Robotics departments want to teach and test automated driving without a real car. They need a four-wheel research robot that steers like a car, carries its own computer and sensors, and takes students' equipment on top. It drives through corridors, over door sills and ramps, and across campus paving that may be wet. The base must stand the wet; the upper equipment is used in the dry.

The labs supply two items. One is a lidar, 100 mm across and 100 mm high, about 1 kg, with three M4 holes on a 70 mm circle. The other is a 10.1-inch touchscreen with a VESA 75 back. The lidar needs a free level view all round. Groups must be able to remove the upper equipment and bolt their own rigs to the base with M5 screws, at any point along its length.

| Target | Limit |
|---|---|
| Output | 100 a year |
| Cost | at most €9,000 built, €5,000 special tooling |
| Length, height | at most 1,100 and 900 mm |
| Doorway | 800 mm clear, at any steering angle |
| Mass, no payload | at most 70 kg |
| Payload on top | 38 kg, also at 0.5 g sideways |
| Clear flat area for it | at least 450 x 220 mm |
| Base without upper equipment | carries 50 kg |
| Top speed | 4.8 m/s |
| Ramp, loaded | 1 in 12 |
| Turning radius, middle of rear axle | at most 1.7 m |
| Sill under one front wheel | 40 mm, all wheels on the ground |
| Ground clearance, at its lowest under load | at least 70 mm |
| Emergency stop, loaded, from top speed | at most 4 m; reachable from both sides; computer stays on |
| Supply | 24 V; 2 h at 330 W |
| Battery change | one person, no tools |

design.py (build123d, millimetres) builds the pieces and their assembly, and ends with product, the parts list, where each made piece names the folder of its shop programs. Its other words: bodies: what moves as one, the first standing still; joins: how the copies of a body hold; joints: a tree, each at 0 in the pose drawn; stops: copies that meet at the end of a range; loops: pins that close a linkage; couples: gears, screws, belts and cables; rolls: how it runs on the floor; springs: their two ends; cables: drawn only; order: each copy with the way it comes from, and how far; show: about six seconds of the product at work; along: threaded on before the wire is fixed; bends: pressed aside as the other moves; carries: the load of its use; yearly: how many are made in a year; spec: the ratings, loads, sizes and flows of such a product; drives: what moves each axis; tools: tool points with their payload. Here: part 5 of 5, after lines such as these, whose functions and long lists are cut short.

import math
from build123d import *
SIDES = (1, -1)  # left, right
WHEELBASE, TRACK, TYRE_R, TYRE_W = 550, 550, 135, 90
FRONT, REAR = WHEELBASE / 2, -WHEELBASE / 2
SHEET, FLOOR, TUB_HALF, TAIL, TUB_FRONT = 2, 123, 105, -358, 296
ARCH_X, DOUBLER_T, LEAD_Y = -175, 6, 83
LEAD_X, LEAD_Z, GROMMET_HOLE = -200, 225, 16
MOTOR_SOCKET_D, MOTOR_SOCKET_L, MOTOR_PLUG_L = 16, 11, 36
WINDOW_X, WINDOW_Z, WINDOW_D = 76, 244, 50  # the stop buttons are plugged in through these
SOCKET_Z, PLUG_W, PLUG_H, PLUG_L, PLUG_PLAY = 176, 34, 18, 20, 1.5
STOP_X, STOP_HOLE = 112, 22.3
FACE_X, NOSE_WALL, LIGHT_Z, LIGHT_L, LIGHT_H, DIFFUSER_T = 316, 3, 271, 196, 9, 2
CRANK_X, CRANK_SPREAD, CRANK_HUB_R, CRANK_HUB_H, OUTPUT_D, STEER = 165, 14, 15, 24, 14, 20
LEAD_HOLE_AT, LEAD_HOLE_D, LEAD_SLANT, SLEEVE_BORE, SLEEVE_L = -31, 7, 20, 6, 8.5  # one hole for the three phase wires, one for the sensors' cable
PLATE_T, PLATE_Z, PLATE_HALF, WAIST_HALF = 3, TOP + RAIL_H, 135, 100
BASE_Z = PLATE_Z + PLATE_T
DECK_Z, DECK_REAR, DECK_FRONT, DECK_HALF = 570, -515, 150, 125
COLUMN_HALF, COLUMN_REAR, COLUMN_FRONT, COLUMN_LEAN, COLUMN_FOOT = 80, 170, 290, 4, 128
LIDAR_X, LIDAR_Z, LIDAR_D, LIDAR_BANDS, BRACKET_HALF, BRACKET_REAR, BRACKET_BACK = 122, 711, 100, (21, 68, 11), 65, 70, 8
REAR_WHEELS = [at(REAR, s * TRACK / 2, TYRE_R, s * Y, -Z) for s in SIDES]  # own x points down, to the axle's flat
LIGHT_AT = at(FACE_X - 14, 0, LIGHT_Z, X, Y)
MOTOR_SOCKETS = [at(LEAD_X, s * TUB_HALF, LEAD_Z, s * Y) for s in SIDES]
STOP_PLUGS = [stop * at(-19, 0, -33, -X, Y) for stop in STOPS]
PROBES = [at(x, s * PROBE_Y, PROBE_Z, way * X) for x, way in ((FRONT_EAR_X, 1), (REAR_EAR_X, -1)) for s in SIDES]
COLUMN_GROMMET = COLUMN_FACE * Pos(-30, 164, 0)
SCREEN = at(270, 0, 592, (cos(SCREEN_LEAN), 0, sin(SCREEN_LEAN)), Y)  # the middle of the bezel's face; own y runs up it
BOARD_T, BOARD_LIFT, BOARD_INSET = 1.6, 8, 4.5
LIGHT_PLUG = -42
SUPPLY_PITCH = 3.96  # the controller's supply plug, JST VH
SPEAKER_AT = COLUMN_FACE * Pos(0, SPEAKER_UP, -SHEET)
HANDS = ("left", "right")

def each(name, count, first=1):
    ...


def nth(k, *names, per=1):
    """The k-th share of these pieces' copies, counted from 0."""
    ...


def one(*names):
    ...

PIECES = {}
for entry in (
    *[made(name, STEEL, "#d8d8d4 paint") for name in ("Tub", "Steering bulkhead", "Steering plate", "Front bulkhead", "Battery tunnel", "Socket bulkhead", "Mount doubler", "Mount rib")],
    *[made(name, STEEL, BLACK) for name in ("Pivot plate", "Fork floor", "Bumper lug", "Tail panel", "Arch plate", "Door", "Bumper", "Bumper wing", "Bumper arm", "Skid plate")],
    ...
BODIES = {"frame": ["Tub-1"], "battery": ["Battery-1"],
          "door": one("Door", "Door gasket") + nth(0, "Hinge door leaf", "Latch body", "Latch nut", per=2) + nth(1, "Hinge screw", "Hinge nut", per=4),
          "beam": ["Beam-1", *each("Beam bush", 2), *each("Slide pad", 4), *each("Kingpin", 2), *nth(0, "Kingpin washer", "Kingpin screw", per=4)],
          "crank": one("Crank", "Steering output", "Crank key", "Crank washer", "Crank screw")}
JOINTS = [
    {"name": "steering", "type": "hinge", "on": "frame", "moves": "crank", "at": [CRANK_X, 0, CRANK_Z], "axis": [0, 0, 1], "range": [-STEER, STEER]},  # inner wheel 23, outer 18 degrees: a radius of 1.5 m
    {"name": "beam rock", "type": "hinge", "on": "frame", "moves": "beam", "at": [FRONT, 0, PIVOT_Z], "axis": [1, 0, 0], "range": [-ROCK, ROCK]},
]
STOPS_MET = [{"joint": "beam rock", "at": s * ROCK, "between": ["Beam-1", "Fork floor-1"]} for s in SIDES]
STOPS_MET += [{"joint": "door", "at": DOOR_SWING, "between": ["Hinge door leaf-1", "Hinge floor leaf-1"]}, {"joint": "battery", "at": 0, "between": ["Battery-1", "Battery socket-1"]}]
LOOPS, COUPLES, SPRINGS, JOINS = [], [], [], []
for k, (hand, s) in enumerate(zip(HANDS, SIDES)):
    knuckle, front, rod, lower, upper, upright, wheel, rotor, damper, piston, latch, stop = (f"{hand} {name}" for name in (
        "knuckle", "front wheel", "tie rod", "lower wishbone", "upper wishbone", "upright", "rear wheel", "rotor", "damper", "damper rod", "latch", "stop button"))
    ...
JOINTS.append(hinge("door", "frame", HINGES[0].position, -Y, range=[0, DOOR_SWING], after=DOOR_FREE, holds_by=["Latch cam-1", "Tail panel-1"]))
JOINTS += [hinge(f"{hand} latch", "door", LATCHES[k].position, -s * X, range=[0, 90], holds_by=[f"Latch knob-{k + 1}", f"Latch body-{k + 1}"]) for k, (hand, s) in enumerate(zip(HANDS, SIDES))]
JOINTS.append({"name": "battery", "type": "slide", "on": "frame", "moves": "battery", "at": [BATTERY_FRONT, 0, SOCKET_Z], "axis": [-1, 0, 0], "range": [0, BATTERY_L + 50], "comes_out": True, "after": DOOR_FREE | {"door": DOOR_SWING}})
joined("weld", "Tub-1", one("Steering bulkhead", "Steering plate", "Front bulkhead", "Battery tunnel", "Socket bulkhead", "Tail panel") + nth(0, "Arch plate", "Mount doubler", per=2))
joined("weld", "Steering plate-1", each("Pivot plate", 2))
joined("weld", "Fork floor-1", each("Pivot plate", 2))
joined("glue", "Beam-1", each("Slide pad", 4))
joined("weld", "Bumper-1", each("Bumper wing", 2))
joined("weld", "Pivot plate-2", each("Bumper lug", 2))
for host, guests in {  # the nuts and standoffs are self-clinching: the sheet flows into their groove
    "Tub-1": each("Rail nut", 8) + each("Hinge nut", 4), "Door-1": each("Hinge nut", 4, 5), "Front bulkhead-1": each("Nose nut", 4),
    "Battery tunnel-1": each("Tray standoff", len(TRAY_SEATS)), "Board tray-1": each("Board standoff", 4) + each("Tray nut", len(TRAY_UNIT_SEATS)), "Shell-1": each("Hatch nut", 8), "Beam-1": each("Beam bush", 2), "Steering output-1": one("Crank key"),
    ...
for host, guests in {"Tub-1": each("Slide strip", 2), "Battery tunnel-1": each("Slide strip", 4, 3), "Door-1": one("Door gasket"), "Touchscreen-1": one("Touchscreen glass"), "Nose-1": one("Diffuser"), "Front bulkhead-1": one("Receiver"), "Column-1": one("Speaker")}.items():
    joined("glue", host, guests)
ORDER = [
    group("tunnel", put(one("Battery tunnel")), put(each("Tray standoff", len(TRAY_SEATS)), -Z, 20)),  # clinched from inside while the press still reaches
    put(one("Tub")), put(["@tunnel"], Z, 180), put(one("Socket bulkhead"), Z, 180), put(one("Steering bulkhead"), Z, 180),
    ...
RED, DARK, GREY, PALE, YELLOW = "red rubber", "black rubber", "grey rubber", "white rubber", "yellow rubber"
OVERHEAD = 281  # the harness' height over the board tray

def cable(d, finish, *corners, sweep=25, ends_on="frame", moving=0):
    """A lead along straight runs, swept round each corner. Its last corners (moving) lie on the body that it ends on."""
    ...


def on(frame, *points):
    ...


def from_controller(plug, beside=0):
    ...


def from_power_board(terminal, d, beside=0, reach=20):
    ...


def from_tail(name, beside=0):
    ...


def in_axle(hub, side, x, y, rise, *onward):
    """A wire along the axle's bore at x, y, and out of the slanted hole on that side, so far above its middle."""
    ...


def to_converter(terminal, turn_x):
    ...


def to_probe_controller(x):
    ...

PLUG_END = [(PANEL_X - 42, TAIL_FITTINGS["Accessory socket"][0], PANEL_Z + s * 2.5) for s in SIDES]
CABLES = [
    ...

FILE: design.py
    cable(5, DARK, (10, 22, SOCKET_Z), (30, 22, SOCKET_Z), (30, 22, 272), (-145, 22, 272), (-165, 24, 263), (-181, 24, 263)),
    cable(5, DARK, (10, -27, SOCKET_Z), (30, -27, SOCKET_Z), (30, -27, 272), (-145, -27, 272), (-165, -25, 263), (-181, -25, 263)),
    cable(3, DARK, (-181, 72, 250), (-158, 72, 250)),
    cable(3, RED, (-100, 12, 264), (-100, 12, 282.5), (-40, 16, 282.5), (8, 16, 282.5), (31, 62, 262), (16, 62, 200), (16, 62, 145), (38, 62, 145)),
    cable(3, DARK, (10, 16, 167), (28.5, 16, 167), (28.5, 46, 145), (38, 46, 145)),
    # charging
    cable(3, RED, *from_tail("Charging socket", -2), (-180, -6, OVERHEAD), (4, -6, OVERHEAD), (4, -58, 272), (6, -58, 143)),
    cable(3, RED, (14, -50, 143), (14, -50, 262), (12, -21, 262), (-5, -21, 262)),
    cable(3, DARK, *from_tail("Charging socket", 2), (-200, 3, OVERHEAD), (24, 3, OVERHEAD), (24, 3, 185), (10, 3, 185)),
    # motors
    *[cable(7, DARK, (-299, s * 74, 258), (-324, s * 74, 258), (-324, s * LEAD_Y, 215), (-262, s * LEAD_Y, 218.5), (-232, s * 72.7, LEAD_Z), (LEAD_X, s * 72.7, LEAD_Z),
            (LEAD_X, s * (TUB_HALF - MOTOR_SOCKET_L), LEAD_Z)) for s in SIDES],
    *[cable(8, DARK, *on(socket, (0, 0, MOTOR_PLUG_L), (0, 0, MOTOR_PLUG_L + 33)), (-190, s * 150, 140), (-215, s * 118, 90), (REAR, s * 122, TYRE_R), *on(hub, (0, 0, LEAD_HOLE_AT - 20)),
            sweep=36, ends_on=f"{hand} upright", moving=2) for hand, s, socket, hub in zip(HANDS, SIDES, MOTOR_SOCKETS, REAR_WHEELS)],
    *[cable(2.6, finish, *in_axle(hub, 1, x, y, rise, (reach, high)), sweep=8, ends_on=f"{hand} upright", moving=4) for hand, hub in zip(HANDS, REAR_WHEELS)
      for finish, x, y, rise, reach, high in ((RED, -1.35, 1.8, -0.8, 30, -30.5), (YELLOW, 0, -0.45, 1.55, 28, -29), (PALE, 1.35, 1.8, -0.8, 30, -30.5))],
    *[cable(2.5, GREY, *in_axle(hub, -1, 0, 3.05, 1.6, (34, -30.5)), sweep=7.6, ends_on=f"{hand} upright", moving=4) for hand, hub in zip(HANDS, REAR_WHEELS)],
    cable(5, DARK, (-72, 79, 249), (20, 82, 249), (47, 66, 234), (47, 22, 234)),
    cable(3, GREY, (-72, 79, 259), (30, 82, 266), (60, 33, 271), (110, 0, 271), (CRANK_X - 18, 0, 271)),
    # stop circuit and brakes
    *[cable(3, YELLOW, *from_controller(f"{hand} stop"), *over, (WINDOW_X - 14, s * 80, WINDOW_Z), *on(plug, (0, 0, STOP_X - 19 - WINDOW_X + 14), (0, 0, 12)))
      for hand, s, plug, over in zip(HANDS, SIDES, STOP_PLUGS, ([(10, -36, OVERHEAD), (50, 20, OVERHEAD)], [(10, -55, OVERHEAD), (50, -55, 270)]))],
    cable(3, GREY, *from_controller("coil"), (-40, -31, OVERHEAD), (22, -44, OVERHEAD), (22, -44, 163), (40, -44, 163)),
    cable(2.5, RED, (-5, -18, 247), (19, -18, 247), (19, -50, 236), (19, -50, 163), (40, -50, 163)),
    cable(3, YELLOW, (40, -62, 163), (24, -62, 163), (24, -62, 277), (-140, -52, 277), (-166, -50, 258), (-181, -50, 258)),
    cable(3, YELLOW, (40, -57, 163), (24, -57, 163), (24, -57, 277), (-60, 0, 277), (-170, 0, 277), (-170, 44, 277), (-170, 44, 258), (-181, 44, 258)),
    cable(3, GREY, (80, -36, 140), (80, -20, 140)),
    cable(2.5, DARK, (10, 0, 167), (30, 0, 167), (30, 0, 140), (50, 0, 140)),
    cable(5, GREY, (50, 14, 140), (24, 14, 140), (24, 72, 180), (12, 88, 268), (-66, 88, 270), (-66, 57, 266), (-47, 57, 266)),
    *[cable(3, GREY, (-47, 62 + 4 * k, 266), (-58, 62 + 4 * k, 266), *over, (-62, s * 98, 256), (-62, s * 96, 220), (-62, s * 86, 165.5), (-79, s * 86, 165.5))
      for k, (s, over) in enumerate(zip(SIDES, ([(-62, 98, 276)], [(-58, 44, 284), (-62, -98, 284)])))],
    *[cable(5, RED, (LEAD_X + 3, s * (TUB_HALF - MOTOR_SOCKET_L), LEAD_Z - 4), (LEAD_X + 3, s * 75, LEAD_Z - 4), (LEAD_X + 3, s * 82, 182), (-169, s * 86, 182)) for s in SIDES],
    # controller
    cable(2.5, RED, *from_controller("supply", -SUPPLY_PITCH / 2), (-57, -17, OVERHEAD), (-57, -17, 254), (-47, -17, 254)),
    cable(2.5, DARK, *from_controller("supply", SUPPLY_PITCH / 2), (-40, -9, OVERHEAD), (24, -9, OVERHEAD), (24, -9, 187), (10, -9, 187)),
    cable(3, DARK, *from_controller("light"), (60, -66, OVERHEAD), (130, -42, 242), *on(LIGHT_AT, (LIGHT_PLUG, 242 - LIGHT_Z, BOARD_T + 1.5), (LIGHT_PLUG, -4, BOARD_T + 1.5)), sweep=10),
    cable(3, GREY, *from_controller("receiver"), (60, -74, OVERHEAD), (130, -38, 238), (307, -38, 238), (304, -10, 230), (304, 5, 230), sweep=10),
    cable(3, GREY, *from_controller("drives"), (-190, -66, OVERHEAD), (-215, -66, OVERHEAD), (-215, -66, 270)),
    cable(3, GREY, (-200, -10, 250), (-200, 10, 250)),
    cable(3, GREY, (-181, 48, 257), (-158, 48, 257)),
    cable(3, GREY, *from_tail("Accessory socket", 4.5), *from_controller("host")[::-1]),
    cable(4, RED, (-26, -24, 254), (-26, -32, 254)),
    cable(4, RED, *from_tail("Accessory breaker", 2), (-240, -72, OVERHEAD), (-80, -72, OVERHEAD), (-56, -70, 260), (-41, -70, 260)),
    cable(3, RED, *from_tail("Accessory breaker", -2)[:2], *from_tail("Accessory socket", -4)[1::-1]),
    cable(4, DARK, *from_tail("Accessory socket", 0.5), (-200, -3, OVERHEAD), (24, -3, OVERHEAD), (24, -3, 185), (10, -3, 185)),
    cable(3, GREY, *from_tail("Voltmeter", -5), (-130, -48, OVERHEAD), (-66, -48, OVERHEAD), (-52, -48, 262), (-41, -48, 262)),
    cable(3, DARK, *from_tail("Power button"), *from_controller("button")[::-1]),
    cable(3, DARK, *from_tail("Voltmeter"), *from_controller("voltmeter")[::-1]),
    # from the chassis' tail to the router and the bay
    cable(5, DARK, (-503, -100, 530), (-548, -100, 460), (-570, -100, 320), (-545, -100, 185), (-470, -80, 170), (-440, -68, PLUG_END[1][2]), PLUG_END[1], sweep=250),
    cable(5, DARK, PLUG_END[0], (-468, -68, 262), (-462, -60, 305), (-385, 0, 335), (-190, 0, 395), (-190, -92, 395), (-150, -92, 347), (-150, -68, 347)),
    cable(5, DARK, (-497, -94, 530), (-538, -92, 432), (-350, -66, 382), (-314, -66, 382), sweep=45),
    cable(2, GREY, (-440, -62, 530), (-395, -62, 455), (-340, -66, 418), (-314, -66, 418), sweep=120),
    # supply in the bay
    cable(2.5, RED, (-168, -62, 369), (-168, -62, 380), (-152, -58, 394), (-152, -58, 405)),
    cable(2.5, YELLOW, (-152, -56, 369), (-152, -56, 380), (-170, -60, 394), (-170, -60, 405)),
    cable(3, RED, (-146, -54, 415), (-132, -54, 415), (-116, -54, 407), (92, -54, 407), *to_converter(2, 92)),
    cable(3, PALE, (-146, -60, 415), (-132, -60, 415), (-116, -60, 407), (97, -60, 407), *to_converter(1, 97)),
    cable(3, RED, *from_power_board("input", 3, -2.5, 26), (40, -63.5, 448), (103, -63.5, 448), *to_converter(-1, 103)),
    cable(3, PALE, *from_power_board("input", 3, 2.5, 22), (40, -63.5, 453), (108, -63.5, 453), *to_converter(-2, 108)),
    cable(3, RED, *from_power_board("hub", 3, reach=468 + 6 - 438)),
    cable(3, RED, *from_power_board("switch", 3), (-240, -54, 538), (-240, -54, 410), (-250, -54, 410)),
    cable(5, DARK, *from_power_board("computer", 5, reach=30), (88, -80, 548), (88, -80, 472), (88, 0, 472), (-185, 0, 352), (-185, 70, 352), (-145, 70, 352)),
    cable(3, RED, *from_power_board("lidar", 3), (100, -66, 538), (90, -66, 467), (90, 8, 467), (-187, 8, 347), (-187, 58, 347), (-245, 58, 347), (-245, 58, 365)),
    cable(3, RED, *from_power_board("radar", 3, reach=16), (146, -53, 458), (146, -44, 352), (COLUMN_FRONT - 35, -40, 352)),
    cable(3, DARK, *from_power_board("screen", 3, reach=16), (160, -53, 534), *on(COLUMN_GROMMET, (3.7, 0, -40), (3.7, 0, 24)), (318, -80.3, 452),
          *on(SCREEN, (-120.3, -132, -28), (-120.3, -70, -28), (-106.3, -20, -38), (-106.3, -20, -20)), sweep=45),
    # data
    cable(5, DARK, (-104, -50, 508), (-104, -50, 526), (-228, -82, 526), (-238, -82, 455), (-195, -84, 375), (-158, -97, 345), (-158, -108, PLATE_Z + 2.7),
          (-88, -108, PLATE_Z + 2.7), (-55, -108, 330), (-22, -108, PLATE_Z + 2.7), (5, -108, PLATE_Z + 2.7), (25, -101, BASE_Z + 3), (95, -96, BASE_Z + 3), (160, -30, 322), (200, -30, 345), (COLUMN_FRONT - 35, -30, 345)),
    cable(5, GREY, (-145, 64, 467.3), (-185, 64, 467.3), (-185, 8, 467.3), (-228, -8, 497.3), (-228, -62, 497.3), (-228, -62, 425), (-250, -62, 425)),
    cable(5, GREY, (-225, 58, 420), (-200, 58, 420), (-170, 80, 440), (-145, 80, 440)),
    cable(5, DARK, (LIDAR_X, 0, LIDAR_Z), (LIDAR_X, 0, 682), (160, 0, 636), (195, 0, 582), (195, 0, 520), (140, 58, 520), (-260, 58, 520), (-260, 58, 435)),
    cable(4, DARK, *on(SCREEN, (-110, -20, -20), (-110, -20, -38), (-124, -70, -28), (-124, -132, -28)), (318, -84, 452), *on(COLUMN_GROMMET, (0, 0, 24), (0, 0, -40)), (140, 70, 460), (65, 70, 460), sweep=45),
    cable(2, DARK, *on(SPEAKER_AT, (0, 0, -18), (0, 0, -60)), (140, 70, 400), (65, 70, 400)),
    cable(4, DARK, (90, -66, 424), (135, -66, 424), (135, 80, 424), (65, 80, 424)),
    cable(3, DARK, (-100, -52, 442), (-100, -52, 428), (-82, -52, 428)),
    cable(2.5, GREY, (-129, -48, 369), (-129, -48, 420), (-116, -48, 432), (-116, -48, 442)),
    cable(3.5, DARK, (-200, -49, 372), (-186, -49, 376), (-117, -49, 380), (-117, -49, 417), (-82, -49, 417)),
    # ultrasonic probes
    cable(2.5, DARK, *on(PROBES[3], (0, 0, -20), (0, 0, -70)), (-236, -92, BASE_Z + 3), *to_probe_controller(-228)),
    cable(2.5, DARK, *on(PROBES[2], (0, 0, -20), (0, 0, -36)), (-328, 60, BASE_Z + 3), (-357, 55, BASE_Z + 3), (-357, -50, BASE_Z + 3), *to_probe_controller(-238)),
    cable(2.5, DARK, *on(PROBES[1], (0, 0, -20), (0, 0, -36)), (295, -132, BASE_Z + 2), (150, -132, BASE_Z + 2), (100, -104, BASE_Z + 2), (60, -96, BASE_Z + 2), (-218, -96, BASE_Z + 2), *to_probe_controller(-218)),
    cable(2.5, DARK, *on(PROBES[0], (0, 0, -20), (0, 0, -36)), (295, 132, BASE_Z + 2), (150, 132, BASE_Z + 2), (150, -92.5, BASE_Z + 1.5), (-208, -92.5, BASE_Z + 1.5), *to_probe_controller(-208)),
]
WHEEL_SPEED = math.degrees(4800 / TYRE_R)  # 4.8 m/s

product = {
    "name": "Four-wheel Ackermann research mobile robot with lidar and touchscreen",
    "yearly": 100,
    "pieces": PIECES, "bodies": BODIES, "joins": JOINS, "joints": JOINTS, "stops": STOPS_MET, "loops": LOOPS, "couples": COUPLES, "springs": SPRINGS,
    "bends": [[buffer, "Beam-1"] for buffer in each("Beam buffer", 2)], "cables": CABLES, "order": ORDER,
    "rolls": {"along": [1, 0, 0], "wheels": [[f"{hand} {end} wheel", f"Tyre-{2 * n + k + 1}"] for n, end in enumerate(("front", "rear")) for k, hand in enumerate(HANDS)]},
    "drives": [*[{"joint": f"{hand} rear wheel", "by": nth(k, "Stator", "Rotor"), "rated": 9.8, "peak": 28, "speed": round(WHEEL_SPEED), "brake": False} for k, hand in enumerate(HANDS)],
               {"joint": "steering", "by": one("Steering motor", "Steering output"), "rated": 11, "peak": 22, "speed": 120, "brake": False}],
    "tools": [{"on": "Deck-1", "at": [-117, 0, DECK_Z], "payload_kg": 38}],
    "carries": [{"on": each("Rail", 2), "newtons": 490}, {"on": ["Deck-1"], "newtons": 373}],
    "show": [{"light": True, "seconds": 0.3},
             *[{"move": {"roll": roll, "steering": steer, "beam rock": 0, "left lower wishbone": bump, "right lower wishbone": 0}, "seconds": seconds}
               for roll, steer, bump, seconds in ((400, 0, 0, 1.2), (650, -STEER, 0, 1), (1000, STEER, 0, 1.5), (1200, 0, 0, 1), (1300, 0, 15, 0.5), (1400, 0, 0, 0.5))]],
    "spec": {"grams": 57000, "size": [None, 640, 811], "volts": 24, "watts": 330, "run_hours": 2,
             "loads": [{"on": "Deck-1", "newtons": 186, "way": [0, 1, 0], "at": [-117, 0, DECK_Z]}]},  # the payload at 0.5 g sideways
}
